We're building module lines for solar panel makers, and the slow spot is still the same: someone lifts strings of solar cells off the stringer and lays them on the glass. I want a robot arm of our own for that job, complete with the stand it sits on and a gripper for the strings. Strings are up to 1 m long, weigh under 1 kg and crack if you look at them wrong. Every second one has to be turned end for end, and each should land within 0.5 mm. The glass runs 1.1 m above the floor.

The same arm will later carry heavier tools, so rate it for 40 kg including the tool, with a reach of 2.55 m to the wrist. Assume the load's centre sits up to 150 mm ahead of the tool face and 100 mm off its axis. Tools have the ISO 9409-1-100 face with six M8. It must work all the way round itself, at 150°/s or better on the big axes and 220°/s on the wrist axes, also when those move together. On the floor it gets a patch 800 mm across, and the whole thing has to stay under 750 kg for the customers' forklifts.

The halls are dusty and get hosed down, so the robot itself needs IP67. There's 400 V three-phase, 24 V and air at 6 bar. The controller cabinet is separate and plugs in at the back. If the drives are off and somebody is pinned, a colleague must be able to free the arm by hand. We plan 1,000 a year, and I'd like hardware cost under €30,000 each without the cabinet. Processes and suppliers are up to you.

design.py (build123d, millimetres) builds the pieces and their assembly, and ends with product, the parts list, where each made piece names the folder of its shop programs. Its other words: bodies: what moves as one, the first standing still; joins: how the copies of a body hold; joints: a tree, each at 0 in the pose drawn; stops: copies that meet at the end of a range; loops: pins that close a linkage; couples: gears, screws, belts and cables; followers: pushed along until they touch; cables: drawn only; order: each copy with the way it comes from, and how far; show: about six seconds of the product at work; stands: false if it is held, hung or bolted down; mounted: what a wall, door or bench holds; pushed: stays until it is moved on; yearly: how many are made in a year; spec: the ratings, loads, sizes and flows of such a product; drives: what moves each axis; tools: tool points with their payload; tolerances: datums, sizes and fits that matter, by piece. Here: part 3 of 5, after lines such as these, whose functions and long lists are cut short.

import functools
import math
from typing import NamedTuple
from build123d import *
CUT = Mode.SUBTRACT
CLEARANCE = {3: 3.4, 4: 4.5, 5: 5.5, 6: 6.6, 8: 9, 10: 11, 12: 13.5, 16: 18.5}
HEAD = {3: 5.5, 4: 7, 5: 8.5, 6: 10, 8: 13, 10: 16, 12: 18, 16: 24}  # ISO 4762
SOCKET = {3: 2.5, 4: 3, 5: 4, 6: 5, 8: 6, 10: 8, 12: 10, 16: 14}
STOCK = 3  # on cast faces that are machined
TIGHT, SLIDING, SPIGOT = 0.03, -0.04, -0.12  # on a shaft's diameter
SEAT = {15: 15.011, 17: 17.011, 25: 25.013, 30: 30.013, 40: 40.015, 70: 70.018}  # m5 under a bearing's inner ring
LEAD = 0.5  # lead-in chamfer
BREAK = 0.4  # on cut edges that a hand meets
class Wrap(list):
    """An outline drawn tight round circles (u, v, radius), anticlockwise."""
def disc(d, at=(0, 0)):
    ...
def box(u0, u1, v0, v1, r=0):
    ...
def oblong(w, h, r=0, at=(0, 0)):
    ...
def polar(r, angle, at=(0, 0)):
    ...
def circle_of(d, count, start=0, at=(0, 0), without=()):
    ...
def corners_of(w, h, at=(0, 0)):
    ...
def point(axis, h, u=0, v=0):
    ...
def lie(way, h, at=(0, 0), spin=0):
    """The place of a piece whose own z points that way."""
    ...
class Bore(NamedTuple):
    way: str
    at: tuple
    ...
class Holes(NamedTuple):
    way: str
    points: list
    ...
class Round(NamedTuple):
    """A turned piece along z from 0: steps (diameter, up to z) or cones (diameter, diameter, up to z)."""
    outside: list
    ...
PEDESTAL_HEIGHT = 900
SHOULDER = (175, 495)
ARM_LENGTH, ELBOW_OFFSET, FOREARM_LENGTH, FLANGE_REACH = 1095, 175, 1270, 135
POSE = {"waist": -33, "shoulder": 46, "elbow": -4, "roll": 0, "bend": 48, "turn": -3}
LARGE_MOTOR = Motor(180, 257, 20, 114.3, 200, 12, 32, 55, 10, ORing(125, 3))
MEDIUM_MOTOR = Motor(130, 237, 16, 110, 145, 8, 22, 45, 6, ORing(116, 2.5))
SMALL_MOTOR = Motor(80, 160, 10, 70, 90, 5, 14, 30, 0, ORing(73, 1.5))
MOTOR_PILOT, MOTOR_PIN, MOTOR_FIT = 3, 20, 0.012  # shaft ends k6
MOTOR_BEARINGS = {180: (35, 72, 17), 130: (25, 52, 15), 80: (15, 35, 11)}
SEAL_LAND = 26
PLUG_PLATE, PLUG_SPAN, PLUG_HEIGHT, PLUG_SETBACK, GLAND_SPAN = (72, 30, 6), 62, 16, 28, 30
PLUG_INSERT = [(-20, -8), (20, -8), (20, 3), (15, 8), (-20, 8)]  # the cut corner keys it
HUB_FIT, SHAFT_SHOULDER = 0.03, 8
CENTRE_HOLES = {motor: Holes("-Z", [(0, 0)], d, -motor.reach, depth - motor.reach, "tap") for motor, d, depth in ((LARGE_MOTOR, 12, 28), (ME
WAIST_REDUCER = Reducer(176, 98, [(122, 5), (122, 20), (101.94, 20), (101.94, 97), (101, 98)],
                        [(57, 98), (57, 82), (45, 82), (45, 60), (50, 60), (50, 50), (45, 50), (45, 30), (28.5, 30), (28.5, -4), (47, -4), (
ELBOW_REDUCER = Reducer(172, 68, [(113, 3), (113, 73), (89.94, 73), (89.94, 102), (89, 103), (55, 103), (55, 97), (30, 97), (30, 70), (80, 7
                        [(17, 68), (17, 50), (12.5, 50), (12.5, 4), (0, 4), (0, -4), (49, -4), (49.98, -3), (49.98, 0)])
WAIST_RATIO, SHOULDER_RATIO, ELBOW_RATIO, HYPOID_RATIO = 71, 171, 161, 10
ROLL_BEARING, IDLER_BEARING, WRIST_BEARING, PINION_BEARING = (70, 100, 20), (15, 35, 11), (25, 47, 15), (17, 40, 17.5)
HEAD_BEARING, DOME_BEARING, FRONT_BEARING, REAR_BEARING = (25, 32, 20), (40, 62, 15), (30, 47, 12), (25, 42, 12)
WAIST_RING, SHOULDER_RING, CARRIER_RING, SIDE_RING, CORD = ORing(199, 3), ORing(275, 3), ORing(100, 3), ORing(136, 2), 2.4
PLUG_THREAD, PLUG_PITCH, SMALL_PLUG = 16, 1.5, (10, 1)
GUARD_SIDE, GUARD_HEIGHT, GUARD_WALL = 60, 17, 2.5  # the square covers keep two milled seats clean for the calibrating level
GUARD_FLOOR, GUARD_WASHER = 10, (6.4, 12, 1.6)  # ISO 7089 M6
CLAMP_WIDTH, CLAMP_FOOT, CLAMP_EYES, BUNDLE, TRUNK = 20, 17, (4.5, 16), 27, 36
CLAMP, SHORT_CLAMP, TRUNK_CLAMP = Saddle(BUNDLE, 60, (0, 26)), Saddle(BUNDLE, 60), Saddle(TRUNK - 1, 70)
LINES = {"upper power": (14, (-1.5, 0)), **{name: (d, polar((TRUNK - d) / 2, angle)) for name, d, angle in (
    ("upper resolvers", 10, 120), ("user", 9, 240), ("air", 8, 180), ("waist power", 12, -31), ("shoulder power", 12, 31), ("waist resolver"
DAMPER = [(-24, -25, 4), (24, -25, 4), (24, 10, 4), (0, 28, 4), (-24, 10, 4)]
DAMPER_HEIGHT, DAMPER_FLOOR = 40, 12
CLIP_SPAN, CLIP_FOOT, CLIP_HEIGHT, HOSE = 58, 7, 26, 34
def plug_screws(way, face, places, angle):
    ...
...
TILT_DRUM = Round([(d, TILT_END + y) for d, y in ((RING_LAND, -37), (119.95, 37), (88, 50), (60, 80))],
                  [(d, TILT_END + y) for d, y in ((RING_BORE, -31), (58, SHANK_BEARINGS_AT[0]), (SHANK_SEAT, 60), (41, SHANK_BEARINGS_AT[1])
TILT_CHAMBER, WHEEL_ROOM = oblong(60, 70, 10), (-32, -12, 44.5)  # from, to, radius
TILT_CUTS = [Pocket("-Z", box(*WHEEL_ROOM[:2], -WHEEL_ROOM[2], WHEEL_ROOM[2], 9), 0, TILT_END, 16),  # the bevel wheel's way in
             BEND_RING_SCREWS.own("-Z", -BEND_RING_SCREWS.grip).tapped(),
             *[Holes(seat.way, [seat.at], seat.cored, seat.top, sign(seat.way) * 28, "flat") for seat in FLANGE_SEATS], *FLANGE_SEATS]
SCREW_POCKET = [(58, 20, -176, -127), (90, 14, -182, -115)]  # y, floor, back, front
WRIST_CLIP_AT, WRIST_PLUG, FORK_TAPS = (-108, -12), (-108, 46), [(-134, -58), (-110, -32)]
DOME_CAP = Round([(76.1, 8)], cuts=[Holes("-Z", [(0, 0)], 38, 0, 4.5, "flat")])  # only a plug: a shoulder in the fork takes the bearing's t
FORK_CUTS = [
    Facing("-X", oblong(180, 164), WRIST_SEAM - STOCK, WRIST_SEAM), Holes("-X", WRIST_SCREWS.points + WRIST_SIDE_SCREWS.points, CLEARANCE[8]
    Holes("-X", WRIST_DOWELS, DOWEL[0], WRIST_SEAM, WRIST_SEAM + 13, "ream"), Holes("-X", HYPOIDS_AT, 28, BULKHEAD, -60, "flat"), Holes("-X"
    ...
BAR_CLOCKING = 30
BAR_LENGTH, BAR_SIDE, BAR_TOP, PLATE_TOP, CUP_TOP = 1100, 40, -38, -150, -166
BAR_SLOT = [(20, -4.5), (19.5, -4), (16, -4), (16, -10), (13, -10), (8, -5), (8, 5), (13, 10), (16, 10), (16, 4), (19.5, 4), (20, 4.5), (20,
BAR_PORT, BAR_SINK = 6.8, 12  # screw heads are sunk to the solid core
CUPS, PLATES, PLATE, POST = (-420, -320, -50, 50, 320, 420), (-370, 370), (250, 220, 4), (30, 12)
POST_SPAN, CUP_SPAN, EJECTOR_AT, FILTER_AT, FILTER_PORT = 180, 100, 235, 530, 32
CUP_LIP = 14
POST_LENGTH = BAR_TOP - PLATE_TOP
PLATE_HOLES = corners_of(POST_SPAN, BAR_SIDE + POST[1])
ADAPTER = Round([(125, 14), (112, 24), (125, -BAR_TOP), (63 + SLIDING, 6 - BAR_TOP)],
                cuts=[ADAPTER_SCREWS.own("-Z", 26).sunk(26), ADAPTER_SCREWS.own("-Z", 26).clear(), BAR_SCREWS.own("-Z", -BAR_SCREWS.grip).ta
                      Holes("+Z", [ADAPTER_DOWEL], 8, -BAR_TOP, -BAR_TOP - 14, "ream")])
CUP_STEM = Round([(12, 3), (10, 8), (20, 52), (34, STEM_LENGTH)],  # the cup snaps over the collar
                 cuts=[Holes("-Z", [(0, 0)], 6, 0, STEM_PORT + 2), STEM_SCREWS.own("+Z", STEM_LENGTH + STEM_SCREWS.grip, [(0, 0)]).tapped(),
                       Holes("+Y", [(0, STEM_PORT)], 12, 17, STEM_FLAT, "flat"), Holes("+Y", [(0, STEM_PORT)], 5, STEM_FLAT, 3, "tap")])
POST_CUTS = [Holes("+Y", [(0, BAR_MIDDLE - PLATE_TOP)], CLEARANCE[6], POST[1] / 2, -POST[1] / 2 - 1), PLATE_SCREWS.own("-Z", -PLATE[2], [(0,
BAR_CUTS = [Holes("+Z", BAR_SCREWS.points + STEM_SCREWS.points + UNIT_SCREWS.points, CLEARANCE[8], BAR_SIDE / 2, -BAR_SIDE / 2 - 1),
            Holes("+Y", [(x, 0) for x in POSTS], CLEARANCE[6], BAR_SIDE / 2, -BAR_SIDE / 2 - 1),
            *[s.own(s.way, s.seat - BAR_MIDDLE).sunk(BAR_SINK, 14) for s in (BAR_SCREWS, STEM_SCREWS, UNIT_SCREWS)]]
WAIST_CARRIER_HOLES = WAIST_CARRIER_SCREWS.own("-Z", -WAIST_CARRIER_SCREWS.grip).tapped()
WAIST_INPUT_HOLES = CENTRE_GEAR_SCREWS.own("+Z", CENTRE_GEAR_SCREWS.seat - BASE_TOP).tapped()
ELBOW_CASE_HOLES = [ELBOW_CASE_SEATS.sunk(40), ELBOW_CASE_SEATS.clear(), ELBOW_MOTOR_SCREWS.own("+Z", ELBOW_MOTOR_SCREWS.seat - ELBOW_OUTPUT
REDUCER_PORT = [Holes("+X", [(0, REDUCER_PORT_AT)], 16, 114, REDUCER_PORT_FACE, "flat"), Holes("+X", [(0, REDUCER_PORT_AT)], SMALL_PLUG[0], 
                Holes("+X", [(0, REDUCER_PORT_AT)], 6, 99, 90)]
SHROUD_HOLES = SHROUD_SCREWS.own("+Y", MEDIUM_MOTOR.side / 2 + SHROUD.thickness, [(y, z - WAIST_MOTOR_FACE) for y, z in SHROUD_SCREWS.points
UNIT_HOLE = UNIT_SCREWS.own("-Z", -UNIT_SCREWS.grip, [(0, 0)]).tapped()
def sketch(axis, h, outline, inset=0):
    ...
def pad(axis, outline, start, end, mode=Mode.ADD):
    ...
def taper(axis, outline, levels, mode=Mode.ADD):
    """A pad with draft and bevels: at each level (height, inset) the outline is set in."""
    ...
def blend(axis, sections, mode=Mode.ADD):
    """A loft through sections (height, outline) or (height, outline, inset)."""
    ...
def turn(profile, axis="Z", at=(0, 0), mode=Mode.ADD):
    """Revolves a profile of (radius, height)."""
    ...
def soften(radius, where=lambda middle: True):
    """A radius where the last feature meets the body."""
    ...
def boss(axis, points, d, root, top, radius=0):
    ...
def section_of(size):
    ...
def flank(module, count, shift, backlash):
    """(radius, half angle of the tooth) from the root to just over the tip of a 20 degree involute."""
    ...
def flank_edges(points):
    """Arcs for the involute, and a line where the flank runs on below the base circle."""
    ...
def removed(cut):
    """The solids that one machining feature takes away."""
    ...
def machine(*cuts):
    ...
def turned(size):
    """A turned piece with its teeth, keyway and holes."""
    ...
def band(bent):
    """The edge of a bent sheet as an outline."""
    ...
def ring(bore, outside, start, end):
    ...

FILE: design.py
@functools.cache
def hood_body(wall=0):
    """The outside of the elbow's hood, or with wall the room inside it."""
    with BuildPart() as hood:
        crown = elbow_side(319, -113)
        blend("Y", [(SIDE_SEAM - 10, elbow_side(332.5, -128.6), wall), (185 - wall / 3, crown, wall), (191 - wall / 2, crown, wall + 2.5),
                    (HOOD_SIDE - 2 - wall, crown, 23 + wall / 2), (HOOD_SIDE - wall, crown, 29 + wall / 3)])
        blend("Y", [(178, [(150, 190, 12), (-168, 104, 30), (-95, -110, 42), (150, -110, 12)], wall),
                    (HOOD_SIDE + 1 - wall / 3, [(99, 152, 12), (-161, 84, 30), (-93, -101, 42), (99, -101, 12)], wall),
                    (HOOD_BULGE - 9 - wall * 0.8, [(62, 115, 12), (-148, 66, 30), (-88, -86, 42), (62, -86, 12)], wall * 0.6),
                    (HOOD_BULGE - wall, [(42, 100, 12), (-128, 58, 26), (-78, -66, 36), (42, -66, 12)], wall / 4)])
        roof, lowest = HOOD_SIDE - wall - 0.01, HOOD_SCREWS.points[-1][1]
        soften(HOOD_WALL / 2 + wall, lambda p: p.Y > roof)
        if wall:  # inside, where the bulge's two bevels meet
            fillet(edges().filter_by_position(Axis.Y, HOOD_BULGE - 5 * wall, HOOD_BULGE - 2 * wall), wall)
        for x, z in HOOD_SCREWS.points:  # a scoop for each screw
            blend("Y", [(HOOD_LEDGE + HOOD_WALL - wall, box(x - 12 + 0.7 * wall, 190, z - 10, z + 10, 9), -wall),
                        (HOOD_BULGE + 3 - wall, box(0.7 * wall, 190, z - 16, z + 16, 15), -wall)], CUT)
            soften(HOOD_WALL - wall / 2, lambda p: p.Y > roof and p.Z > lowest)
    return hood.part


def make_elbow_hood():
    with BuildPart() as hood:
        add(hood_body())
        add(hood_body(HOOD_WALL), mode=CUT)
        pad("Y", box(-200, FRONT_SEAM - HOOD_GAP, -150, 350), SIDE_SEAM + HOOD_GAP, 260, Mode.INTERSECT)
        machine(HOOD_SCREWS.clear(), HOOD_BACK_SCREWS.clear())
    return hood.part


@functools.cache
def gear_cover_casting():
    rim = GEAR_SEAM - STOCK
    with BuildPart() as cover:
        taper("X", gear_case(-126), [(rim, 1.5), (200, 2.5), (232, 28), (235, 36)])
        turn(NOSE, "X", ROLL_AT)
        taper("X", [(20, 100, 20), (176, 146, 30), (176, 272, 30), (20, 278, 20)], [(230, 0), (250, 9), (253, 15)])  # swelling over the idler
        soften(3)
        taper("X", box(-44, 7, 47, 90, 8), [(200, 0), (BRACKET_FACE, 2)])
        soften(3)
    return cover.part


def gear_cover_core():
    rim = GEAR_SEAM - STOCK
    with BuildPart() as core:
        turn([(0, 200), (47, 200), (47, 249), (42, 249), (42, 259), (84, 261, 8), (78, 281, 8), (42, 282), (42, 292), (47, 292), (47, NOSE_FLOOR + STOCK),
              (68, NOSE_FLOOR + STOCK), (68, NOSE_END + STOCK), (66, 365), (0, 365)], "X", ROLL_AT)
        taper("X", gear_room(-99), [(rim - 30, 1.5), (rim, 0), (196, 1), (220, 24)])
        taper("X", Wrap([(*ROLL_AT, 97), (*IDLER_AT, 31)]), [(rim, 0), (230, 2)])
    return core.part


def make_gear_cover():
    with BuildPart() as cover:
        add(gear_cover_casting())
        add(gear_cover_core(), mode=CUT)
        machine(*GEAR_COVER_CUTS)
    return cover.part


def joint_block(inset=0):
    """The square end of forearm and wrist, with draft from the plane y = 0."""
    w, h = 86 - inset, 78 - inset
    return [(-w, 2 - h, 34), (0, -h, 0), (w, 2 - h, 34), (w, h - 2, 34), (0, h, 0), (-w, h - 2, 34)]


@functools.cache
def forearm_casting():
    with BuildPart() as forearm:
        turn(FOREARM_TUBE, "X")
        for s in (-1, 1):  # a flat along each side
            pad("Z", [(392, s * 64), (412, s * 55), (990, s * 46.5), (1004, s * 56), (1004, s * 70), (392, s * 70)], -40, 40, CUT)
        blend("X", [(1008, joint_block(39)), (1022, joint_block(25)), (1042, joint_block(2)), (1050, joint_block()), (FOREARM_END + STOCK, joint_block())])
        boss("Y", FOREARM_GAUGE.points, 22, 70, FOREARM_GAUGE.top)
    return forearm.part


def forearm_core():
    with BuildPart() as core:
        turn([(0, FOREARM_BORE[0][1]), *FOREARM_BORE, (0, FOREARM_BORE[-1][1])], "X")
        for s in (-1, 1):
            pad("Z", [(362, s * 48), (1041, s * 38), (1041, s * 70), (362, s * 70)], -40, 40, CUT)
    return core.part


def make_forearm():
    with BuildPart() as forearm:
        add(forearm_casting())
        add(forearm_core(), mode=CUT)
        machine(*FOREARM_CUTS)
    return forearm.part


def cheek(radius):
    return Wrap([(0, 0, radius), (-168, 50, 14), (-168, -50, 14)])


@functools.cache
def fork_casting():
    with BuildPart() as fork:
        taper("Y", cheek(98), [(COVER_SEAM - 2, 2.5), (-38, 0), (-FORK_GAP, 9)])
        taper("Y", cheek(87), [(FORK_GAP, 3), (31, 0), (72, 1), (79, 6)])
        turn([(0, 70), (84, 70), (83, 82, 10), (69, 105, 8), (43, DOME_TOP), (0, DOME_TOP)], "Y")
        pad("Y", [(-178, -56), (-76, -58, 8), (-56, -34), (-56, 34), (-76, 58, 8), (-178, 56)], -40, 40)  # the web between the cheeks
        for s in (-1, 1):
            blend("Y", [(s * y, [(back, z, 8), (front, z, 8), (front + 8, 96, 8), (back, 96, 8)]) for y, z, back, front in SCREW_POCKET], CUT)
            add(Solid.make_cylinder(66, 70, Plane(point("Y", 0, *polar(111, s * 126)), z_dir=point("Y", 0, *polar(1, s * 126)))), mode=CUT)  # room for the flange
            soften(4)
        blend("X", [(WRIST_SEAM - STOCK, joint_block()), (-175, joint_block()), (WRIST_SCREWS.seat, joint_block(1.5))])
        taper("Y", box(-180, -122, -52, 18, 10), [(-85.5, 6), (-80, 1.6), (0, 0), (80, 1.6), (85.5, 6)])  # swelling over the offset gears
        taper("Y", box(-126, -90, -54, 64, 17), [(60, 0), (CLIP_PAD, 1.5)])
        for z in (-28, 28):  # ribs from that pad to the dome
            taper("Y", box(-96, -62, z - 6, z + 6, 3), [(74, 0), (CLIP_PAD - 3, 2)])
        for s, reach in ((-1, 97), (1, 88)):  # calibration pads
            taper("Y", box(60, reach, -50, 50, 4), [(s * 44, 0), (s * 61, 1)])
            soften(3)
    return fork.part


@functools.cache
def fork_core():
    with BuildPart() as core:
        turn([(0, -115), (65, -115), (67, COVER_SEAM - 2), (67, 37), (71, 38), (71, 74, 4), (52, DOME_BEARING_AT, 4), (27.5, DOME_BEARING_AT),
              (27.5, DOME_TOP), (26.5, 145), (0, 145)], "Y")
        pad("X", Wrap([(*BEND_HYPOID_AT, 30), (*TURN_HYPOID_AT, 30), (0, 0, 34)]), -205, BULKHEAD)
        for at in RETAINER_SCREWS.points:
            pad("X", disc(18, at), -205, BULKHEAD)
        pad("Y", box(-124, -80, -38, 38, 10), -26, 26)  # oil chamber, with its ways past the needle bearings to both ring gears and to the plug
        pad("Y", box(-124, HEAD_SEAT[0] - 2, -38, 38, 9), -52, 52)
        for s in (-1, 1):
            pad("Y", box(-118, -50, 9, 32, 10), s * 42, s * 56)
        pad("Y", Wrap([(*WRIST_PLUG, 11), (-90, 20, 11)]), 42, 60)
    return core.part


def make_wrist_fork():
    with BuildPart() as fork:
        add(fork_casting())
        add(fork_core(), mode=CUT)
        machine(*FORK_CUTS)
    return fork.part


def tilt_core():
    back, front, r = WHEEL_ROOM
    with BuildPart() as core:
        pad("Z", TILT_CHAMBER, TILT_END - 32, TILT_END + 32)
        turn([(0, back), (r, back, 9), (r, front, 9), (0, front)], "X", (0, TILT_END))
    return core.part


def make_tilt_housing():
    with BuildPart() as housing:
        turn(section_of(TILT_DRUM))
        add(tilt_core(), mode=CUT)
        machine(*TILT_CUTS)
    return housing.part


# ---------------------------------------------------------------- Turned pieces and gears

def make_cable_pipe():
    return turned(CABLE_PIPE)


def make_pipe_liner():
    return turned(PIPE_LINER)

def make_guide_sleeve():
    return turned(GUIDE_SLEEVE)


def make_stop_pin():
    return turned(STOP_PIN)


def make_centre_gear():
    return turned(CENTRE_GEAR)


def make_waist_pinion():
    return turned(WAIST_PINION)


def make_roll_pinion():
    return turned(ROLL_PINION)


def make_bend_pinion():
    return turned(BEND_PINION)


def make_turn_pinion():
    return turned(TURN_PINION)


def make_idler_shaft():
    return turned(IDLER_SHAFT)


def make_idler_wheel():
    return turned(IDLER_WHEEL)


def make_roll_gear():
    return turned(ROLL_GEAR)


def make_bend_gear():
    return turned(BEND_GEAR)


def make_turn_gear():
    return turned(TURN_GEAR)


def make_spindle():
    return turned(SPINDLE)


def make_bend_shaft():
    return turned(BEND_SHAFT)


def make_turn_shaft():
    return turned(TURN_SHAFT)


def make_bend_sun():
    return turned(BEND_SUN)


def make_turn_sun():
    return turned(TURN_SUN)


def make_bend_offset_gear():
    return turned(BEND_OFFSET_GEAR)


def make_turn_offset_gear():
    return turned(TURN_OFFSET_GEAR)


def make_trunnion():
    return turned(TRUNNION)


def make_ring_hub():
    return turned(RING_HUB)


def make_spacer():
    return turned(SPACER)


def make_side_cover():
    return turned(SIDE_COVER)


def make_dome_cap():
    return turned(DOME_CAP)


def make_tool_flange():
    return turned(TOOL_FLANGE)


def make_adapter():
    return turned(ADAPTER)


def make_cup_stem():
    return turned(CUP_STEM)


# ---------------------------------------------------------------- Plate, sheet and profiles

def plate_rim(low, high):
    """(radius, z) up a pedestal plate's rim, with both edges broken."""
    r = PLATE_D / 2
    return [(r - BREAK, low), (r, low + BREAK), (r, high - BREAK), (r - BREAK, high)]


def make_pedestal_foot():
    with BuildPart() as foot:
        turn([(FOOT_OPENING / 2, 0), *plate_rim(0, FOOT_PLATE), (FOOT_OPENING / 2, FOOT_PLATE)])
        machine(*FOOT_PLATE_CUTS)
    return foot.part


def make_pedestal_column():
    return ring(COLUMN_D - 2 * COLUMN_WALL, COLUMN_D, 0, COLUMN_LENGTH)


def make_pedestal_top():
    with BuildPart() as top:
        turn([(TOP_OPENING / 2, -TOP_PLATE), *plate_rim(-TOP_PLATE, 0), (TOP_OPENING / 2, 0)])
        machine(*TOP_PLATE_CUTS, *SLEEVE_SEATS)
    return top.part


def plate(outline, thickness, *holes):
    """A flat piece with groups of holes (points, diameter)."""
    with BuildPart() as piece:
        pad("Z", outline, 0, thickness)
        for points, d in holes:
            with Locations(*points):
                Hole(d / 2)
    return piece.part


def make_bottom_plate():
    return plate(disc(BOTTOM_PLATE_D), BOTTOM_PLATE, (BOTTOM_SCREWS.points, CLEARANCE[6]))


def make_gland_plate():
    side, thickness = GLAND_PLATE
    return plate(oblong(side, side, 8, BUNG_AT), thickness, (GLAND_SCREWS.points, CLEARANCE[GLAND_SCREWS.d]), ([BUNG_AT], BUNG_MOUTH))


def make_side_gasket():
    with BuildPart() as gasket:
        pad("Z", elbow_side(*HOUSING_SPAN), 0, GASKET)
        extrude(sketch("Z", 0, elbow_side(*HOUSING_SPAN), GASKET_WIDTH), GASKET, (0, 0, 1), mode=CUT)
        pad("Z", box(FRONT_SEAM, 200, -150, 350), 0, GASKET, CUT)
        pad("Z", box(HOOD_BACK + HOOD_WALL, -140, BACK_LEDGE[0] - 1, BACK_LEDGE[1] + 1, 1), 0, GASKET, CUT)
    return gasket.part


def make_front_gasket():
    return plate(FRONT_GASKET, GASKET)


def make_elbow_panel():
    return plate(oblong(*PANEL, 8, PANEL_AT), PANEL_THICKNESS, (PANEL_SCREWS.points, CLEARANCE[5]),
                 ([GLAND_AT], GLAND_THREAD), ([ELBOW_AIR], PLUG_THREAD), ([ELBOW_SOCKET], SOCKET_THREAD))


def make_harness_bracket():
    return plate(HARNESS_BRACKET, BRACKET_THICKNESS, (BRACKET_SCREWS.points, CLEARANCE[6]), (BRACKET_CLAMP_SCREWS.points, 6), (SPARE_HOLES, CLEARANCE[6]))


def make_retainer():
    ears = circle_of(RETAINER_CIRCLE, 3)
    return plate(Wrap([c for at in ears for c in ((*at, 7), (0, 0, 22))]), RETAINER, (ears, CLEARANCE[5]), ([(0, 0)], 33))


def make_ring_shim():
    return plate(disc(RING_SHIM[1]), RING_SHIM[2], ([(0, 0)], RING_SHIM[0]), (circle_of(RING_CIRCLE, 12, 15), CLEARANCE[5]))


def make_end_washer():
    return plate(disc(END_WASHER[0]), END_WASHER[1], ([(0, 0)], CLEARANCE[6]))


def make_backing_plate():
    return plate(oblong(*PLATE[:2], 3), PLATE[2], (PLATE_HOLES, CLEARANCE[5]), (circle_of(CUP_SPAN, 2), 40))


def make_measuring_board():
    return plate(oblong(*BOARD_SIZE), BOARD, (corners_of(*BOARD_HOLES), 3.2))


def make_brake_board():
    pins = [at for y, z in BUTTONS for at in circle_of(PIN_SPAN, 2, 0, (y - BOARD_AT[0], z - BOARD_AT[1]))]
    return plate(oblong(*BOARD_SIZE), BOARD, (corners_of(*BOARD_HOLES), 3.2), (pins, PIN_HOLE))


def saddle_clamp(size):
    tip, edge = size.bent.path[-1][0], CLAMP_WIDTH / 2
    with BuildPart() as clamp:
        pad("Y", band(size.bent), -edge, size.rows[-1] + edge)
        pad("Z", box(CLAMP_FOOT - tip, tip - CLAMP_FOOT, edge, size.rows[-1] + CLAMP_WIDTH), 0, 2 * size.height, CUT)  # only the feet run on to a second row
        with Locations(*[(s * size.span / 2, row) for row in size.rows for s in (1, -1)]):
            Hole(CLEARANCE[6] / 2)
        with Locations(*circle_of(CLAMP_EYES[1], 2)):
            Hole(CLAMP_EYES[0] / 2)
    return clamp.part


def make_cable_clamp():
    return saddle_clamp(CLAMP)


def make_bracket_clamp():
    return saddle_clamp(SHORT_CLAMP)


def make_base_clamp():
    return saddle_clamp(TRUNK_CLAMP)


def make_fan_shroud():
    with BuildPart() as shroud:
        pad("Y", band(SHROUD), -SHROUD_HEIGHT / 2, SHROUD_HEIGHT / 2)
        with Locations(*[at for k in range(1, VENT_RINGS + 1) for at in circle_of(2 * k * VENT_PITCH, 6 * k)]):
            Hole(VENT / 2)
        with GridLocations(FAN_HOLES, FAN_HOLES, 2, 2):
            Hole(CLEARANCE[FAN_SCREWS.d] / 2)
        wall = -MEDIUM_MOTOR.side / 2
        machine(SHROUD_SCREWS.own("-X", wall - SHROUD.thickness, [(FAN_HEIGHT - z, y - SHROUD_FACE) for y, z in SHROUD_SCREWS.points]).clear())
    return shroud.part


def make_cable_guide():
    with BuildPart() as guide:
        pad("Y", band(CABLE_GUIDE), *GUIDE_SPAN)
        with Locations(*[(z, x) for x, z in GUIDE_SCREWS.points]):
            Hole(CLEARANCE[GUIDE_SCREWS.d] / 2)
    return guide.part


def make_dress_bracket():
    with BuildPart() as bracket:
        pad("Y", band(DRESS), *DRESS_SPAN)
        for screws in (DRESS_SCREWS, JUNCTION_SCREWS, VALVE_SCREWS, DRESS_CLIP_SCREWS):
            with Locations(*[(z, x) for x, z in screws.points]):
                Hole((CLEARANCE[screws.d] if screws is DRESS_SCREWS else screws.d) / 2)
    return bracket.part


def bar_section():
    """A 40 x 40 profile with four slots of 8."""
    return [p for a, b in ((1, 0), (0, 1), (-1, 0), (0, -1)) for p in [(a * u - b * v, b * u + a * v) for u, v in [(20, -18), *BAR_SLOT]]]


def make_gripper_bar():
    with BuildPart() as bar:
        pad("X", bar_section(), -BAR_LENGTH / 2, BAR_LENGTH / 2)
        pad("X", disc(BAR_PORT), -BAR_LENGTH / 2, BAR_LENGTH / 2, CUT)
        machine(*BAR_CUTS)
    return bar.part


def make_post():
    with BuildPart() as post:
        pad("Z", oblong(*POST), 0, POST_LENGTH)
        machine(*POST_CUTS)
    return post.part


# ---------------------------------------------------------------- Small mouldings

def guard_body():
    with BuildPart() as body:
        taper("Z", oblong(GUARD_SIDE, GUARD_SIDE, 7), [(0, 0), (2, 0.04), (GUARD_HEIGHT - 7, 1), (GUARD_HEIGHT - 4, 3.5), (GUARD_HEIGHT, 21)])
        taper("Z", disc(13), [(GUARD_FLOOR, 0), (GUARD_HEIGHT, -0.2)], CUT)
    return body.part


def make_seat_cover():
    under = GUARD_HEIGHT - GUARD_WALL
    with BuildPart() as cover:
        add(guard_body())
        taper("Z", oblong(GUARD_SIDE, GUARD_SIDE, 7), [(0, GUARD_WALL), (under - 5.5, GUARD_WALL + 1), (under - 3.8, GUARD_WALL + 2.5), (under, 22)], CUT)
        turn([(3.5, 0), (6, 0), (6.2, GUARD_FLOOR - 4), (9, GUARD_FLOOR - 1), (9.2, under), (6.6, under), (6.5, GUARD_FLOOR), (3.3, GUARD_FLOOR)])
    return cover.part


def make_oval_cover():
    with BuildPart() as cover:
        taper("Z", oblong(*OVAL), [(0, -2.5), (2.5, -1.5)])
        taper("Z", oblong(*OVAL), [(-16, 1), (-11, -1.3), (-9.5, -0.5), (0, -0.5)])  # a bead springs out behind the wall
        taper("Z", oblong(*OVAL), [(-16, 2.3), (0, 2.5)], CUT)
    return cover.part


def make_harness_bung():
    """The lines are threaded through it before they get their plugs."""
    with BuildPart() as bung:
        turn([(0, 0), (BUNG_D / 2 + 0.3, 0, 1), (BUNG_D / 2 + 0.3, BUNG_LENGTH), (0, BUNG_LENGTH)])
        for d, at in LINES.values():
            with Locations(Vector(at) * BUNG_SPREAD):
                Hole(d / 2 - 0.2)
    return bung.part


def make_damper():
    with BuildPart() as damper:
        taper("Z", DAMPER, [(0, 0), (DAMPER_HEIGHT - 2, 0.8), (DAMPER_HEIGHT, 2)])
        turn([(0, 0), (3.3, 0), (3.4, DAMPER_FLOOR), (5.6, DAMPER_FLOOR), (6, DAMPER_HEIGHT), (0, DAMPER_HEIGHT)], mode=CUT)
    return damper.part


# ---------------------------------------------------------------- Bought: fasteners, bearings, seals

@functools.cache
def screw(d, length):
    """ISO 4762"""
    with BuildPart() as piece:
        turn([(0, -length), (d / 2 - 0.5, -length), (d / 2, 0.5 - length), (d / 2, 0), (HEAD[d] / 2, 0), (HEAD[d] / 2, 0.9 * d), (HEAD[d] / 2 - 0.1 * d, d), (0, d)])
        pad("Z", circle_of(SOCKET[d] / math.cos(math.radians(30)), 6), 0.45 * d, d, CUT)
    return piece.part


def make_stop_axle():
    """ISO 7379"""
    tip, r, shoulder = -AXLE_SCREW.length, AXLE_SCREW.d / 2, (STOP_AXLE[0] + SLIDING) / 2
    with BuildPart() as piece:
        turn([(0, tip), (r - LEAD, tip), (r, tip + LEAD), (r, -AXLE_SCREW.grip), (shoulder, -AXLE_SCREW.grip), (shoulder, 0), (9, 0), (9, 9, 1), (0, 9)])
        pad("Z", circle_of(6.9, 6), 4, 9, CUT)
    return piece.part


def nylon_nut(d):
    """ISO 10511"""
    flats, body, height = {4: (7, 3.2, 5), 6: (10, 5.2, 7)}[d]
    with BuildPart() as nut:
        pad("Z", circle_of(flats / math.cos(math.radians(30)), 6), 0, body)
        taper("Z", disc(0.94 * flats), [(body, 0), (height, 0.07 * flats)])
        Hole(d / 2)
    return nut.part


@functools.cache
def pin(d, length):
    return turned(Round([(d, length)]))


@functools.cache
def make_diamond_pin():
    """Its round half is pressed in. The other half bears on two lands along y, and has room along x, which points at the dowel or spigot beside it"""
    d, length = DOWEL
    with BuildPart() as piece:
        add(turned(Round([(d + DIAMOND_PRESS, length / 2), (d - DIAMOND_PLAY, length)])))
        for s in (1, -1):
            pad("Z", [(s * DIAMOND_LAND / 2, -d / 2), (s * d, -d / 2), (s * d, d / 2), (s * DIAMOND_LAND / 2, d / 2), (s * DIAMOND_WIDTH / 2, 0)], length / 2, length, CUT)
    return piece.part


def key(size):
    with BuildPart() as piece:
        pad("X", oblong(size.width, size.length, size.width / 2), 0, size.height)
    return piece.part


def lock_nut(thread, pitch, outside, width):
    with BuildPart() as nut:
        turn([(thread / 2, 0), (outside / 2, 0), (outside / 2, width - 2), (outside / 2 - 2, width), (thread / 2, width)])
        with PolarLocations(outside / 2, 4):
            Box(5, 2 + 2 * pitch, 3 * width, mode=CUT)
    return nut.part


@functools.cache
def inner_ring(bore, outside, width):
    """With its row of balls or rollers."""
    r, deep = bore / 2, (outside - bore) / 2
    side = [(r, LEAD), (r + LEAD, 0), (r + 0.3 * deep, 0), (r + 0.3 * deep, 0.2 * width), (r + 0.75 * deep, 0.2 * width)]
    with BuildPart() as piece:
        turn(side + [(u, width - v) for u, v in side[::-1]])
    return piece.part


@functools.cache
def outer_ring(bore, outside, width):
    r, deep, play = bore / 2, (outside - bore) / 2, 0.02
    side = [(r + deep, LEAD), (r + deep - LEAD, 0), (r + 0.62 * deep, 0), (r + 0.62 * deep, 0.2 * width - play), (r + 0.75 * deep + play, 0.2 * width - play)]
    with BuildPart() as piece:
        turn(side + [(u, width - v) for u, v in side[::-1]])
    return piece.part


def needle_bearing(bore, outside, width):
    return turned(Round([(outside, width)], [(bore + 0.05, width)]))


def shim(bore, outside, thickness):
    """DIN 988"""
    return ring(bore + 0.1, outside - 0.2, 0, thickness)


@functools.cache
def lip_seal(bore, outside, width):
    r, rim = bore / 2, outside / 2 + 0.12  # its rubber jacket is oversize
    with BuildPart() as seal:
        turn([(r + 1, 0), (rim, 0), (rim, width), (rim - 1.5, width), (rim - 1.5, 2), (r + 2.5, 2), (r + 2, width - 1), (r - 0.1 - 0.004 * bore, width - 1.5)])
    return seal.part


@functools.cache
def o_ring(size):
    with BuildPart() as seal:
        Torus((size.bore + size.cord) / 2, size.cord / 2)
    return seal.part


def laid_ring(groove):
    """An O-ring as it lies in its groove."""
    path = sketch(groove.way, (groove.top + groove.floor) / 2, groove.outline).outer_wire()
    with BuildPart() as seal:
        sweep(Face(Wire.make_circle(CORD / 2, Plane(path @ 0, z_dir=path % 0))), path)
    return seal.part


def make_flange_cap():
    rim = REAR_BEARING[1] / 2 + 0.2
    with BuildPart() as cap:
        turn([(0, 0), (rim, 0), (rim, 5), (rim - 1.5, 5), (rim - 1.5, 1.5), (0, 1.5)])
    return cap.part


def make_vent_knob():
    with BuildPart() as knob:
        turn([(0, -17.5), (4, -17.5), (4, 0), (6, 0), (16, 10.5, 2), (16, 32.5, 3), (0, 32.5)])
    return knob.part


def screw_plug(d, length, head, height):
    """DIN 908"""
    with BuildPart() as plug:
        turn([(0, -length), (d / 2, -length), (d / 2, 0), (head / 2, 0), (head / 2, height, 1), (0, height)])
        pad("Z", circle_of(0.575 * d, 6), -3, height, CUT)
    return plug.part


def make_oil_plug():
    return screw_plug(PLUG_THREAD, 12, 21, 4)


# ---------------------------------------------------------------- Bought: motors, reducers, gear sets

def motor_stack(motor):
    """The bearing, and where stator, rear bearing, brake and resolver begin and end."""
    bearing = MOTOR_BEARINGS[motor.side]
    rear = round(0.62 * motor.length)
    return bearing, (bearing[2] + 9, rear - 6), rear, (rear + bearing[2] + 3, round(0.83 * motor.length)), (round(0.85 * motor.length), round(0.93 * motor.length))


def motor_socket(motor):
    """The place of the plug that brings power, brake and resolver leads."""
    return lie("+Z", motor.length) if motor is SMALL_MOTOR else lie("+X", motor.side / 2, (0, motor.length - PLUG_SETBACK))


def socket_holes(motor):
    way, face, at = ("+Z", motor.length, (0, 0)) if motor is SMALL_MOTOR else ("+X", motor.side / 2, (0, motor.length - PLUG_SETBACK))
    return plug_screws(way, face, [at], 0).tapped()


def make_motor_plug():
    with BuildPart() as plug:
        add(plate(oblong(*PLUG_PLATE[:2], 12), PLUG_PLATE[2], (circle_of(PLUG_SPAN, 2), CLEARANCE[4])))
        pad("Z", PLUG_INSERT, -4, 0)
        for at in circle_of(GLAND_SPAN, 2):
            pad("Z", circle_of(21, 6, 30, at), PLUG_PLATE[2], PLUG_HEIGHT)
    return plug.part


@functools.cache
def motor_case(motor):
    (bore, outside, width), stator, rear, brake, resolver = motor_stack(motor)
    half, room, cap = motor.side / 2, motor.side / 2 - 8, round(0.79 * motor.length)
    notch = motor.circle / 2 / math.sqrt(2) - HEAD[motor.screw] / 2 - 2
    corner = [(half, notch - 3, 2), (notch, notch, HEAD[motor.screw] / 2), (notch - 3, half, 2)]
    outline = [(a * u - b * v, b * u + a * v, r) for a, b in ((1, 0), (0, 1), (-1, 0), (0, -1)) for u, v, r in corner]
    with BuildPart() as case:
        pad("Z", oblong(motor.side, motor.side, motor.side / 9), 0, motor.flange)
        pad("Z", disc(motor.pilot + SLIDING), -MOTOR_PILOT, 0)
        taper("Z", outline, [(motor.flange, 0), (cap - 1, 0), (cap, 1), (cap + 1, 0), (motor.length - 2, 0), (motor.length, 1.5)])
        add(Solid.extrude(sketch("Z", -4.2, PLUG_INSERT, -0.1), (0, 0, 5)).moved(motor_socket(motor)), mode=CUT)
        if motor is not SMALL_MOTOR:
            boss("Z", corners_of(motor.side - 14, 2 * notch - 18) + corners_of(2 * notch - 18, motor.side - 14), 7, motor.length - 1, motor.length + 3)
            dimples = removed(Holes("+X", circle_of(0.45 * motor.side, 2, 0, (0, motor.length - 20)), 10, half, half - 1.5, "flat"))
            add([dimple.rotate(Axis.Z, a) for dimple in dimples for a in (90, 180, 270)], mode=CUT)
        if motor is LARGE_MOTOR:  # cooling grooves, and notches for the cap's bolts
            add([Solid.make_box(4, 14, 16, Plane((half - 3, v - 7, cap - 18))).rotate(Axis.Z, a) for a in range(0, 360, 90) for v in (-47, 47)], mode=CUT)
            add([Solid.make_box(4, 2.4, 145, Plane((half - 3, s * v - 1.2, 30))).rotate(Axis.Z, a) for a in range(0, 360, 90) for s in (-1, 1) for v in (21, 27, 33, 39)], mode=CUT)
        turn([(0, -MOTOR_PILOT), (bore / 2 + 0.5, -MOTOR_PILOT), (bore / 2 + 0.5, 2), (outside / 2 - 3, 2), (outside / 2 - 3, 3), (outside / 2, 3), (outside / 2, width + 3), (room, width + 5),
              (room, rear - 2), (outside / 2, rear), (outside / 2, brake[0]), (room - 4, brake[0]), (room - 4, resolver[0]), (outside / 2, resolver[0]),
              (outside / 2, motor.length - 8), (0, motor.length - 8)], mode=CUT)
        turn(motor.seal.in_face(), mode=CUT)
        machine(motor.screws(0, "+Z", 0, (0, 0)).clear(), socket_holes(motor), *[SHROUD_HOLES] * (motor is MEDIUM_MOTOR))
    return case.part


@functools.cache
def motor_rotor(motor):
    (bore, outside, width), stator, rear, brake, resolver = motor_stack(motor)
    r, journal, magnets = (motor.shaft + MOTOR_FIT) / 2, bore / 2 - 0.02, motor.side / 4
    with BuildPart() as rotor:
        turn([(0, -motor.reach), (r - LEAD, -motor.reach), (r, LEAD - motor.reach), (r, -8), (journal, -8), (journal, width + 3.05), (journal + 3, width + 3.05),
              (journal + 3, stator[0] + 10), (magnets, stator[0] + 10), (magnets, stator[1] - 10), (journal + 3, stator[1] - 10), (journal + 3, rear - 0.05),
              (journal, rear - 0.05), (journal, resolver[1]), (0, resolver[1])])
        if motor.key:
            pad("X", box(-motor.key / 2, motor.key / 2, 3 - motor.reach, -11, motor.key / 2), r - 3, r + 2.5)
            machine(CENTRE_HOLES[motor])
        else:
            pad("X", disc(PINION_PIN[0], (0, -MOTOR_PIN)), -r - 1, r + 1, CUT)
    return rotor.part


@functools.cache
def motor_stator(motor):
    start, end = motor_stack(motor)[1]
    inside, outside = motor.side / 4 + 0.8, motor.side / 2 - 8
    side = [(inside, 10), (inside + 2, 10), (inside + 2, 0), (outside - 3, 0), (outside - 3, 10), (outside, 10)]
    with BuildPart() as stator:
        turn([(r, start + h) for r, h in side] + [(r, end - h) for r, h in side[::-1]])
    return stator.part


def motor_brake(motor):
    bearing, *_, brake, _ = motor_stack(motor)
    return ring(bearing[0] + 0.4, motor.side - 24, *brake)


def motor_resolver(motor):
    bearing, *_, resolver = motor_stack(motor)
    return ring(bearing[0] + 0.6, bearing[1], *resolver)


def motor_bearings(motor, places):
    (bore, outside, width), _, rear, *_ = motor_stack(motor)
    bearing = ring(bore, outside, 0, width)
    return [place * Pos(0, 0, z) * bearing for place in places for z in (3, rear)]


def motor_rings(motor, places):
    return [place * Pos(0, 0, motor.seal.deep / 2) * o_ring(motor.seal) for place in places]


def reducer_case(reducer, cuts, *grooves):
    room = reducer.output / 2 + 7
    with BuildPart() as case:
        turn([(room, reducer.case[0][1]), *reducer.case, (room, reducer.length)])
        for groove in grooves:
            turn(groove, mode=CUT)
        machine(*cuts)
    return case.part


def make_elbow_case():
    with BuildPart() as case:
        add(reducer_case(ELBOW_REDUCER, ELBOW_CASE_HOLES))
        add([solid.rotate(Axis.Z, a) for a in REDUCER_PORTS for cut in REDUCER_PORT for solid in removed(cut)], mode=CUT)
    return case.part


def reducer_carrier(reducer, holes, *grooves):
    """With its cranks and lobed discs between the two main bearings."""
    r, (deep, wide) = reducer.output / 2, reducer.bearing
    seat, back = r + 7 - deep, reducer.length - wide
    with BuildPart() as carrier:
        turn([(r, 0), (r, SEAL_LAND), (seat, SEAL_LAND), (seat, SEAL_LAND + wide), (r + 6, SEAL_LAND + wide), (r + 6, back), (seat, back), (seat, reducer.length), *reducer.back])
        for groove in grooves:
            turn(groove, mode=CUT)
        machine(holes)
    return carrier.part


def make_waist_carrier():
    """Its drain leads from under the lower main bearing and from its bore to the output face."""
    cross_way = Holes("+X", [(0, SEAL_LAND - 3.5)], 4, WAIST_REDUCER.output / 2, DRAIN_RADIUS)
    with BuildPart() as carrier:
        add(reducer_carrier(WAIST_REDUCER, WAIST_CARRIER_HOLES, CARRIER_RING.in_face()))
        machine(Holes("-Z", [DRAIN_AT], 7, -4, 30, "flat"), Holes("-Z", [CARRIER_DOWEL], DOWEL[0], 0, 13, "ream"))
        add([solid.rotate(Axis.Z, DRAIN_ANGLE) for solid in removed(cross_way)], mode=CUT)
    return carrier.part


def main_bearings(reducer, place):
    outside, (deep, wide) = reducer.output + 14, reducer.bearing
    bearing = ring(outside - 2 * deep + 0.04, outside, 0.03, wide - 0.03)
    return [place * Pos(0, 0, z) * bearing for z in (SEAL_LAND, reducer.length - wide)]


def reducer_seal(reducer, place):
    return place * Pos(0, 0, 8) * lip_seal(reducer.output, reducer.output + 14, 10)


def make_waist_input():
    with BuildPart() as sleeve:
        turn([(29, 31), (44.97, 31), (44.97, 50.03), (49.9, 50.03), (49.9, 59.97), (44.97, 59.97), (44.97, 85), (55, 85), (55, WAIST_INPUT_HOLES.top),
              (34.98, WAIST_INPUT_HOLES.top), (34.98, 110), (29, 110)])
        machine(WAIST_INPUT_HOLES)
    return sleeve.part


def input_gear(size, motor):
    """Supplied with the reducer, bored for the motor's shaft and its screw."""
    with BuildPart() as gear:
        add(turned(size))
        machine(Bore("-Z", (0, 0), motor.shaft + HUB_FIT, 0, motor.reach - 7, lead=LEAD))
        Hole(CLEARANCE[CENTRE_HOLES[motor].d] / 2)
        pad("Z", box(0, motor.shaft / 2 + 2.8, -motor.key / 2, motor.key / 2), 0, motor.reach - 7, CUT)
    return gear.part

def hypoid_ring(hand, screws):
    """hand is 1 for a right-handed pinion, whose axis lies under the teeth."""
    axis, (inside, outside), count = TURN_HYPOID_AT[0] - RING_SEAT, RING_FACE, HYPOID_TEETH * HYPOID_RATIO
    sections = []
    for r, angle, width in RING_GAP:
        root, deep = axis + RING_ROOT * r, (RING_ROOT - RING_TIP) * r + 0.5
        left, right = (width / 2 + deep * math.tan(math.radians(a)) for a in RING_FLANKS)
        gap = [(-left, root - deep), (-width / 2, root), (width / 2, root), (right, root - deep)]
        sections.append(Wire.make_polygon([(r, hand * v, z) for v, z in gap]).rotate(Axis.Z, -hand * angle))
    cutter = Solid.make_loft(sections)
    with BuildPart() as gear:
        turn([(RING_BORE / 2, 0), (inside - 1, 0), (inside, axis + RING_TIP * inside), (outside, axis + RING_TIP * outside), (outside, RING_WEB), (RING_BORE / 2, RING_WEB)])
        with Locations(*screws.points):
            Hole(CLEARANCE[screws.d] / 2)
        add([cutter.rotate(Axis.Z, 360 * k / count) for k in range(count)], mode=CUT)
    return gear.part


def end_hole(gear):
    return END_SCREW.own("-Z", END_SCREW.seat - gear.outside[-1][-1]).tapped()


def hypoid_section(hand, reach):
    """The pinion's teeth at that distance from axis 5."""
    step, twist, edges = 360 / HYPOID_TEETH, hand * 360 * (HYPOID_FACE[0] - reach) / HYPOID_LEAD, []
    root, middle, tip = HYPOID_FLANK
    tooth = [(r, -a) for r, a in HYPOID_FLANK] + [(tip[0], 0), tip, middle, root, (root[0], step / 2), (root[0], step - root[1])]
    for k in range(HYPOID_TEETH):
        points = [(*polar(r * reach, twist + k * step + a), -HYPOID_BACK - reach) for r, a in tooth]
        edges += [Edge.make_three_point_arc(*points[n:n + 3]) for n in (0, 2, 4, 6)]
    return Wire(edges)


def hypoid_pinion(hand, gear, clocking=0):
    """From the back of its double-row bearing; its shank takes that gear, and clocking is the angle from key to teeth."""
    shank, end, r, journal = gear.outside[-1][-1], end_hole(gear).top, SEAT[PINION_BEARING[0]] / 2, HEAD_BEARING[0] / 2
    shoulder, (toe, heel) = PINION_BEARING[2] + PINION_SHIM[2], HYPOID_FACE
    head = -HYPOID_BACK - heel
    with BuildPart() as pinion:
        turn([(0, end), (r - LEAD, end), (r, end + LEAD), (r, shoulder), (journal - LEAD, shoulder), (journal, shoulder + LEAD), (journal, head), (0, head)])
        add(Solid.make_loft([hypoid_section(hand, toe + (heel - toe) * k / 18) for k in range(19)]).rotate(Axis.Z, clocking))
        machine(PINION_KEY.slot(11 - shank), end_hole(gear))
    return pinion.part


def bevel_teeth(count, mate):
    """A cone with straight teeth; its apex is the origin."""
    cone = math.atan2(count, mate)
    heel, out = Vector(count, 0, mate) * BEVEL_MODULE / 2, Vector(math.cos(cone), 0, -math.sin(cone))
    virtual, toe = count / math.cos(cone), 0.69
    tip, root = heel + out * BEVEL_MODULE * 0.9, heel - out * BEVEL_MODULE * 1.6
    side = [polar(r, 180 / virtual - a) for r, a in flank(BEVEL_MODULE, virtual, 0, BEVEL_BACKLASH)]
    sections = []
    for k in (0.6, 1.05):
        left, right = ([(heel + out * (u - BEVEL_MODULE * virtual / 2) + Vector(0, s * v, 0)) * k for u, v in side] for s in (-1, 1))
        sections.append(Wire([Edge.make_line(left[0], right[0]), *flank_edges(right), Edge.make_line(right[-1], left[-1]), *flank_edges(left)]))
    cutter = Solid.make_loft(sections, ruled=True)
    with BuildPart() as gear:
        turn([(0, toe * root.Z), (toe * root.X, toe * root.Z), (toe * tip.X, toe * tip.Z), (tip.X, tip.Z), (root.X, root.Z), (0, root.Z)])
        add([cutter.rotate(Axis.Z, 360 * k / count) for k in range(count)], mode=CUT)
    return gear.part


def make_bevel_pinion():
    back, r, (shoulder, end), screw_r = SHANK_BEARINGS_AT[0] - GEAR_SHIM[2], SEAT[BEVEL_KEY.shaft] / 2, SHANK_THREAD, FLANGE_NUT[0] / 2
    with BuildPart() as pinion:
        add(bevel_teeth(BEVEL_PINION, BEVEL_WHEEL))
        turn([(0, back - 2), (18, back - 2), (18, back), (r, back), (r, shoulder - LEAD), (r - LEAD, shoulder), (screw_r, shoulder), (screw_r, end - LEAD), (screw_r - LEAD, end), (0, end)])
        machine(BEVEL_KEY.slot(SHANK_KEY_AT))
    return pinion.part


def make_bevel_wheel():
    with BuildPart() as wheel:
        add(bevel_teeth(BEVEL_WHEEL, BEVEL_PINION))
        pad("Z", disc(38), *WHEEL_HUB)
        machine(Bore("-Z", (0, 0), BEVEL_BORE, *WHEEL_HUB, lead=LEAD))
        pad("Z", box(0, BEVEL_KEY.roof, -BEVEL_KEY.width / 2, BEVEL_KEY.width / 2), *WHEEL_HUB, CUT)
    return wheel.part


# ---------------------------------------------------------------- Bought: electrics and air

def fitting(thread, across, height, bore, depth=12):
    """A socket, gland or air fitting that screws into a face at z = 0."""
    with BuildPart() as piece:
        pad("Z", disc(thread), -depth, height)
        pad("Z", circle_of(across, 6), 0, height * 0.4)
        Hole(bore / 2)
    return piece.part


def make_round_socket():
    with BuildPart() as socket:
        add(fitting(SOCKET_THREAD, 34, 22, 19))
        pad("Z", disc(20), -12, 10)
    return socket.part


def make_drain_port():
    with BuildPart() as drain:
        add(fitting(SMALL_PLUG[0], 16, 16, 6))
        pad("Z", circle_of(15, 6), 10, 20)  # its cap
    return drain.part


def make_brake_button():
    """Its body stands on the brake board, and its two pins go through."""
    r, foot, shoulder = BUTTON_THREAD[0] / 2, COVER_BACK - BOARD_SEAT, COVER_BACK - BUTTON_SEAT
    with BuildPart() as button:
        turn([(0, foot), (8, foot), (8, shoulder), (r, shoulder), (r, 3.5 - LEAD), (r - LEAD, 3.5), (4.5, 3.5), (4.5, 6.5, 1), (0, 6.5)])
        for at in circle_of(PIN_SPAN, 2):
            pad("Z", disc(BUTTON_PIN[0], at), foot - BUTTON_PIN[1], foot)
    return button.part


def make_button_nut():
    """Its collar keeps the button from a chance push."""
    r = BUTTON_THREAD[0] / 2
    with BuildPart() as cap:
        turn([(r, 0), (8.5, 0), (8.5, 7, 1), (7, 7), (r, 5)])
        pad("Z", oblong(16, 18), 0, 7, Mode.INTERSECT)  # spanner flats
    return cap.part


def make_connector_block():
    with BuildPart() as block:
        taper("Z", oblong(*BLOCK[:2], 4, BLOCK_AT), [(0, 1), (1, 0), (13, 0), (14, 1), (15, 0), (BLOCK[2], 0)])
        with Locations(*BLOCK_SCREWS.points):
            Hole(CLEARANCE[BLOCK_SCREWS.d] / 2)
    return block.part


def make_power_socket():
    with BuildPart() as socket:
        add(plate(oblong(113, 43, 4), 4, (corners_of(*POWER_HOLES), CLEARANCE[4])))
        pad("Z", oblong(93, 43, 4), 4, 29)
        pad("Z", oblong(82, 34, 7), -16, 0)
        pad("Z", oblong(85, 35, 2), 14, 29, CUT)
        for x in (-28, 28):  # latch pins
            pad("Y", disc(7, (x, 20)), -26, 26)
    return socket.part


def make_earth_lug():
    return plate(Wrap([(0, 0, 5), (0, -15, 3)]), EARTH_SCREW.grip, ([(0, 0)], 5.3))


def make_battery():
    with BuildPart() as battery:
        add(plate(oblong(84, 16, 3), 3, (circle_of(BATTERY_SPAN, 2), CLEARANCE[4])))
        pad("Z", oblong(58, 52, 6), 0, 20)
    return battery.part


def make_fan():
    with BuildPart() as fan:
        add(plate(oblong(FAN_SIDE, FAN_SIDE, 6), FAN_DEPTH, (corners_of(FAN_HOLES, FAN_HOLES), CLEARANCE[4]), ([(0, 0)], 114)))
        for w, h in ((116, 5), (5, 116)):
            pad("Z", oblong(w, h), 0, 3)
        turn([(0, 0), (24, 0), (24, 4), (4, 4), (4, 14), (16, 14), (16, 26), (0, 26)])
    return fan.part


def make_fan_wheel():
    with BuildPart() as wheel:
        with PolarLocations(38, 7), Locations(Pos(0, 0, 20) * Rot(40, 0, 0)):
            Box(32, 28, 1.6)
        turn([(4.03, 4.05), (27, 4.05), (27, 36), (0, 36), (0, 26.5), (16.5, 26.5), (16.5, 13.95), (4.03, 13.95)])
    return wheel.part


def make_fan_guard():
    with BuildPart() as guard:
        for r in range(27, 58, 6):
            turn(box(r - 0.8, r + 0.8, 0.4, 2))
        pad("Z", disc(44), 0.4, 2)
        for at in corners_of(FAN_HOLES, FAN_HOLES):
            pad("Z", Wrap([(0, 0, 1.5), (*at, 1.5)]), 0, 2)
            pad("Z", disc(10, at), 0, 2)
            pad("Z", disc(CLEARANCE[4], at), 0, 2, CUT)
    return guard.part


def make_junction_box():
    with BuildPart() as case:
        taper("Z", oblong(104, 104, 7), [(0, 0), (37, 0), (38, 1), (39, 0), (47, 0), (50, 2)])
        pad("Z", oblong(80, 80, 8), 3, 47, CUT)
        pad("X", disc(9, (20, 31)), -53, 53, CUT)
        with Locations(*circle_of(JUNCTION_SPAN, 2, -45)):
            Hole(CLEARANCE[4] / 2)
    return case.part


def make_air_valve():
    with BuildPart() as valve:
        add(plate(oblong(22, 56, 2), 26, (circle_of(VALVE_SPAN, 2, 90), CLEARANCE[4])))
        pad("Z", oblong(20, 30, 3, (0, -42)), 2, 34)  # solenoid
    return valve.part


def split_grommet(saddle):
    leg, roof = saddle.bent.path[3]
    with BuildPart() as grommet:
        pad("Y", box(-leg - 0.4, leg + 0.4, -0.4, roof + 0.4, 2), -CLAMP_WIDTH / 2 - 2, CLAMP_WIDTH / 2 + 2)
        for s in (-1, 1):  # a lip on each side of the clamp
            pad("Y", box(-leg - 2, leg + 2, 3, roof + 2, 4), s * (CLAMP_WIDTH / 2 + 0.1), s * (CLAMP_WIDTH / 2 + 2))
        pad("Y", disc(saddle.bundle, (0, roof / 2)), -CLAMP_WIDTH, CLAMP_WIDTH, CUT)
    return grommet.part


def make_hose_clip():
    with BuildPart() as clip:
        add(plate(oblong(72, 22, 4), CLIP_FOOT, (circle_of(CLIP_SPAN, 2), CLEARANCE[5])))
        pad("Y", [(-22, 2), (22, 2), (22, CLIP_HEIGHT + 22, 21), (-22, CLIP_HEIGHT + 22, 21)], -11, 11)
        pad("Y", disc(HOSE + 0.5, (0, CLIP_HEIGHT)), -12, 12, CUT)
    return clip.part


def make_ejector():
    with BuildPart() as ejector:
        pad("Z", oblong(84, 30, 3), 0, 22)
        pad("X", oblong(30, 36, 3, (0, 18)), 22, 42)
        pad("Z", disc(12, (-24, 0)), 22, 32)  # the vacuum regulator's knob
        machine(UNIT_HOLE)
    return ejector.part


def make_air_filter():
    with BuildPart() as unit:
        pad("Z", box(-12, FILTER_PORT + 18, -20, 20, 5), 0, 24)
        pad("Z", circle_of(28, 6, 0, (FILTER_PORT, 0)), 24, 40)
        machine(UNIT_HOLE)
    return unit.part


def make_suction_cup():
    with BuildPart() as cup:
        turn([(4.9, 8), (9, 8), (9, 0), (14, -3), (10, -6), (20, 1 - CUP_LIP), (19, -CUP_LIP), (7.5, -6.5), (11, -3), (5.9, -1), (5.9, 3), (4.9, 3)])
    return cup.part


# ---------------------------------------------------------------- Where the links stand

BASE = Pos(0, 0, PEDESTAL_HEIGHT) * Rot(0, 0, 180 - POSE["waist"])
FRAME = BASE * Rot(0, 0, POSE["waist"])
ARM = FRAME * Pos(point("Y", 0, *SHOULDER)) * Rot(0, POSE["shoulder"], 0)
ELBOW = ARM * Pos(0, 0, ARM_LENGTH) * Rot(0, POSE["elbow"], 0)
FOREARM = ELBOW * Pos(0, 0, ELBOW_OFFSET) * Rot(POSE["roll"], 0, 0)
WRIST = FOREARM * Pos(FOREARM_LENGTH, 0, 0)
TILT = WRIST * Rot(0, POSE["bend"], 0)
FLANGE = TILT * Rot(POSE["turn"], 0, 0)
TOOL = FLANGE * Pos(FLANGE_REACH, 0, 0) * Rot(0, -90, 0) * Rot(0, 0, BAR_CLOCKING)


def meshing(teeth, at, mate, mate_at, mate_spin=0):
    """The turn that puts a gear's gap on its mate's tooth."""
    line = math.degrees(math.atan2(at[1] - mate_at[1], at[0] - mate_at[0]))
    return (line + 180 + 180 / teeth.count - (mate_spin - line) * mate.count / teeth.count) % (360 / teeth.count)


IDLER_SPIN = meshing(IDLER_TEETH, IDLER_AT, ROLL_TEETH, ROLL_AT)
WAIST_SPIN = meshing(WAIST_TEETH, WAIST_MOTOR_AT, CENTRE_TEETH, (0, 0))
WAIST_ROTOR = FRAME * lie("+Z", WAIST_PINION_AT, WAIST_MOTOR_AT, WAIST_SPIN)
HUB_SPIN = 180 / BEVEL_PINION + POSE["turn"] * BEVEL_WHEEL / BEVEL_PINION
SUN_SPIN = meshing(SUN_TEETH, (0, 0), OFFSET_TEETH, BEND_HYPOID_AT, -HYPOID_RATIO * POSE["bend"])  # the two sun gears stand tooth behind tooth, as the wrist is pushed on
HYPOID_SPINS = [-HYPOID_RATIO * POSE["bend"], meshing(OFFSET_TEETH, TURN_HYPOID_AT, SUN_TEETH, (0, 0), SUN_SPIN)]
TURN_CLOCKING = HYPOID_RATIO * (POSE["bend"] + HUB_SPIN) - HYPOID_SPINS[1]
PINION_SPINS = [meshing(ROLL_PINION.teeth, ROLL_MOTOR_AT, WHEEL_TEETH, IDLER_AT, IDLER_SPIN),
                meshing(BEND_PINION.teeth, BEND_MOTOR_AT, BEND_TEETH, ROLL_AT, SUN_SPIN), meshing(TURN_PINION.teeth, TURN_MOTOR_AT, TURN_TEETH, ROLL_AT, SUN_SPIN)]
PINIONS = [ELBOW * lie("+X", PINIONS_AT, at, spin) for at, spin in zip(WRIST_MOTORS_AT, PINION_SPINS)]
IDLER = ELBOW * lie("+X", IDLER_SHAFT_AT, IDLER_AT, IDLER_SPIN)
HYPOIDS = [WRIST * lie("+X", HYPOID_BACK, at, spin) for at, spin in zip(HYPOIDS_AT, HYPOID_SPINS)]
OFFSET_GEARS = [place * Pos(0, 0, -gear.outside[-1][-1]) for place, gear in zip(HYPOIDS, (BEND_OFFSET_GEAR, TURN_OFFSET_GEAR))]
HUB, FLANGE_AXIS = TILT * lie("+Y", 0, spin=HUB_SPIN), FLANGE * lie("+X", 0)
WAIST_UNIT, SHOULDER_UNIT, ELBOW_UNIT = FRAME * lie("+Z", BASE_TOP), FRAME * lie("+Y", SHOULDER_OUTPUT, SHOULDER), ELBOW * lie("+Y", ELBOW_OUTPUT)
LARGE_MOTORS = [FRAME * lie("+Y", SHOULDER_MOTOR_FACE, SHOULDER, 180)]
MEDIUM_MOTORS = [FRAME * lie("+Z", WAIST_MOTOR_FACE, WAIST_MOTOR_AT, 90), ELBOW * lie("+Y", ELBOW_MOTOR_FACE, spin=180)]
SMALL_MOTORS = [ELBOW * lie("-X", MOTOR_WALL, at) for at in WRIST_MOTORS_AT]
MOTOR_PLUGS = [place * motor_socket(size) for size, places in ((LARGE_MOTOR, LARGE_MOTORS), (MEDIUM_MOTOR, MEDIUM_MOTORS), (SMALL_MOTOR, SMALL_MOTORS)) for place in places]
REDUCER_PLUGS = [ELBOW_UNIT * Rot(0, 0, a) * lie("+X", REDUCER_PORT_FACE, (0, REDUCER_PORT_AT)) for a in REDUCER_PORTS]
ON_SHAFT = Pos(0, 0, -SHAFT_SHOULDER) * Rot(180, 0, 0)  # from a motor's flange to what sits on its shaft, and back
FAN = FRAME * lie("+Y", SHROUD_FACE + SHROUD.thickness, FAN_AT)
GUARDS = [BASE * lie("+Z", BOX_TOP, BASE_GUARD), ARM * lie("+X", ARM_GUARD_FACE, ARM_GUARD)]
CLAMPS, ELBOW_SADDLE, BASE_SADDLE = [FRAME * lie(*FRAME_CLAMP), *[ARM * lie(*clamp) for clamp in ARM_CLAMPS]], ELBOW * lie(*BRACKET_CLAMP), BASE * lie(*BASE_CLAMP)
SIDE_LID = WRIST * lie("-Y", COVER_SEAM + SIDE_SPIGOT - FORK_SPREAD)
BEND_TUBE, TURN_ROD = FOREARM * lie("+X", BEND_SHAFT_AT, spin=SUN_SPIN), FOREARM * lie("+X", TURN_SHAFT_AT, spin=SUN_SPIN)
LINKS = {"base": BASE, "frame": FRAME, "arm": ARM, "elbow": ELBOW, "forearm": WRIST, "tilt": TILT, "flange": TOOL, "ring hub": HUB * Rot(90, 0, 0),
         "bend hypoid": OFFSET_GEARS[0], "turn hypoid": OFFSET_GEARS[1], "waist rotor": WAIST_ROTOR,
         "shoulder rotor": LARGE_MOTORS[0] * ON_SHAFT, "elbow rotor": MEDIUM_MOTORS[1] * ON_SHAFT}

SCREWS = {
    "Base bolt": ("base", BASE_BOLTS), "Waist carrier screw": ("base", WAIST_CARRIER_SCREWS), "Bottom screw": ("base", BOTTOM_SCREWS),
    "Base cover screw": ("base", BASE_COVER_SCREWS), "Base guard screw": ("base", BASE_GUARD_SCREWS), "Board screw": ("base", BOARD_SCREWS),
    "Battery screw": ("base", BATTERY_SCREWS), "Socket screw": ("base", POWER_SCREWS), "Earth screw": ("base", EARTH_SCREW),
    "Base clamp screw": ("base", BASE_CLAMP_SCREWS), "Gland screw": ("frame", GLAND_SCREWS),
    "Waist case screw": ("frame", WAIST_CASE_SCREWS), "Waist motor screw": ("frame", WAIST_MOTOR_SCREWS), "Centre gear screw": ("frame", CENTRE_GEAR_SCREWS),
    "Shoulder case screw": ("frame", SHOULDER_CASE_SCREWS), "Shoulder motor screw": ("frame", SHOULDER_MOTOR_SCREWS), "Frame clamp screw": ("frame", FRAME_CLAMP_SCREWS),
    "Fan screw": ("frame", FAN_SCREWS), "Shroud screw": ("frame", SHROUD_SCREWS), "Guide screw": ("frame", GUIDE_SCREWS), "Drum screw": ("frame", DRUM_SCREW),
    "Waist plug screw": ("frame", WAIST_PLUG_SCREWS), "Shoulder plug screw": ("frame", SHOULDER_PLUG_SCREWS),
    "Elbow plug screw": ("elbow", ELBOW_PLUG_SCREWS), "Wrist plug screw": ("elbow", WRIST_PLUG_SCREWS), "Block screw": ("elbow", BLOCK_SCREWS),
    "Shoulder screw": ("arm", SHOULDER_SCREWS), "Elbow screw": ("arm", ELBOW_SCREWS), "Shoulder damper screw": ("arm", SHOULDER_DAMPER_SCREWS),
    "Elbow damper screw": ("arm", ELBOW_DAMPER_SCREWS), "Low clamp screw": ("arm", LOW_CLAMP_SCREWS), "High clamp screw": ("arm", HIGH_CLAMP_SCREWS),
    "Arm guard screw": ("arm", ARM_GUARD_SCREWS),
    "Elbow case screw": ("elbow", ELBOW_CASE_SCREWS), "Elbow motor screw": ("elbow", ELBOW_MOTOR_SCREWS), "Wrist motor screw": ("elbow", WRIST_MOTOR_SCREWS),
    "Gear cover screw": ("elbow", GEAR_COVER_SCREWS), "Hood screw": ("elbow", HOOD_SCREWS), "Hood back screw": ("elbow", HOOD_BACK_SCREWS),
    "Panel screw": ("elbow", PANEL_SCREWS), "Bracket screw": ("elbow", BRACKET_SCREWS), "Bracket clamp screw": ("elbow", BRACKET_CLAMP_SCREWS),
    "Dress screw": ("elbow", DRESS_SCREWS), "Junction screw": ("elbow", JUNCTION_SCREWS), "Valve screw": ("elbow", VALVE_SCREWS), "Dress clip screw": ("elbow", DRESS_CLIP_SCREWS),
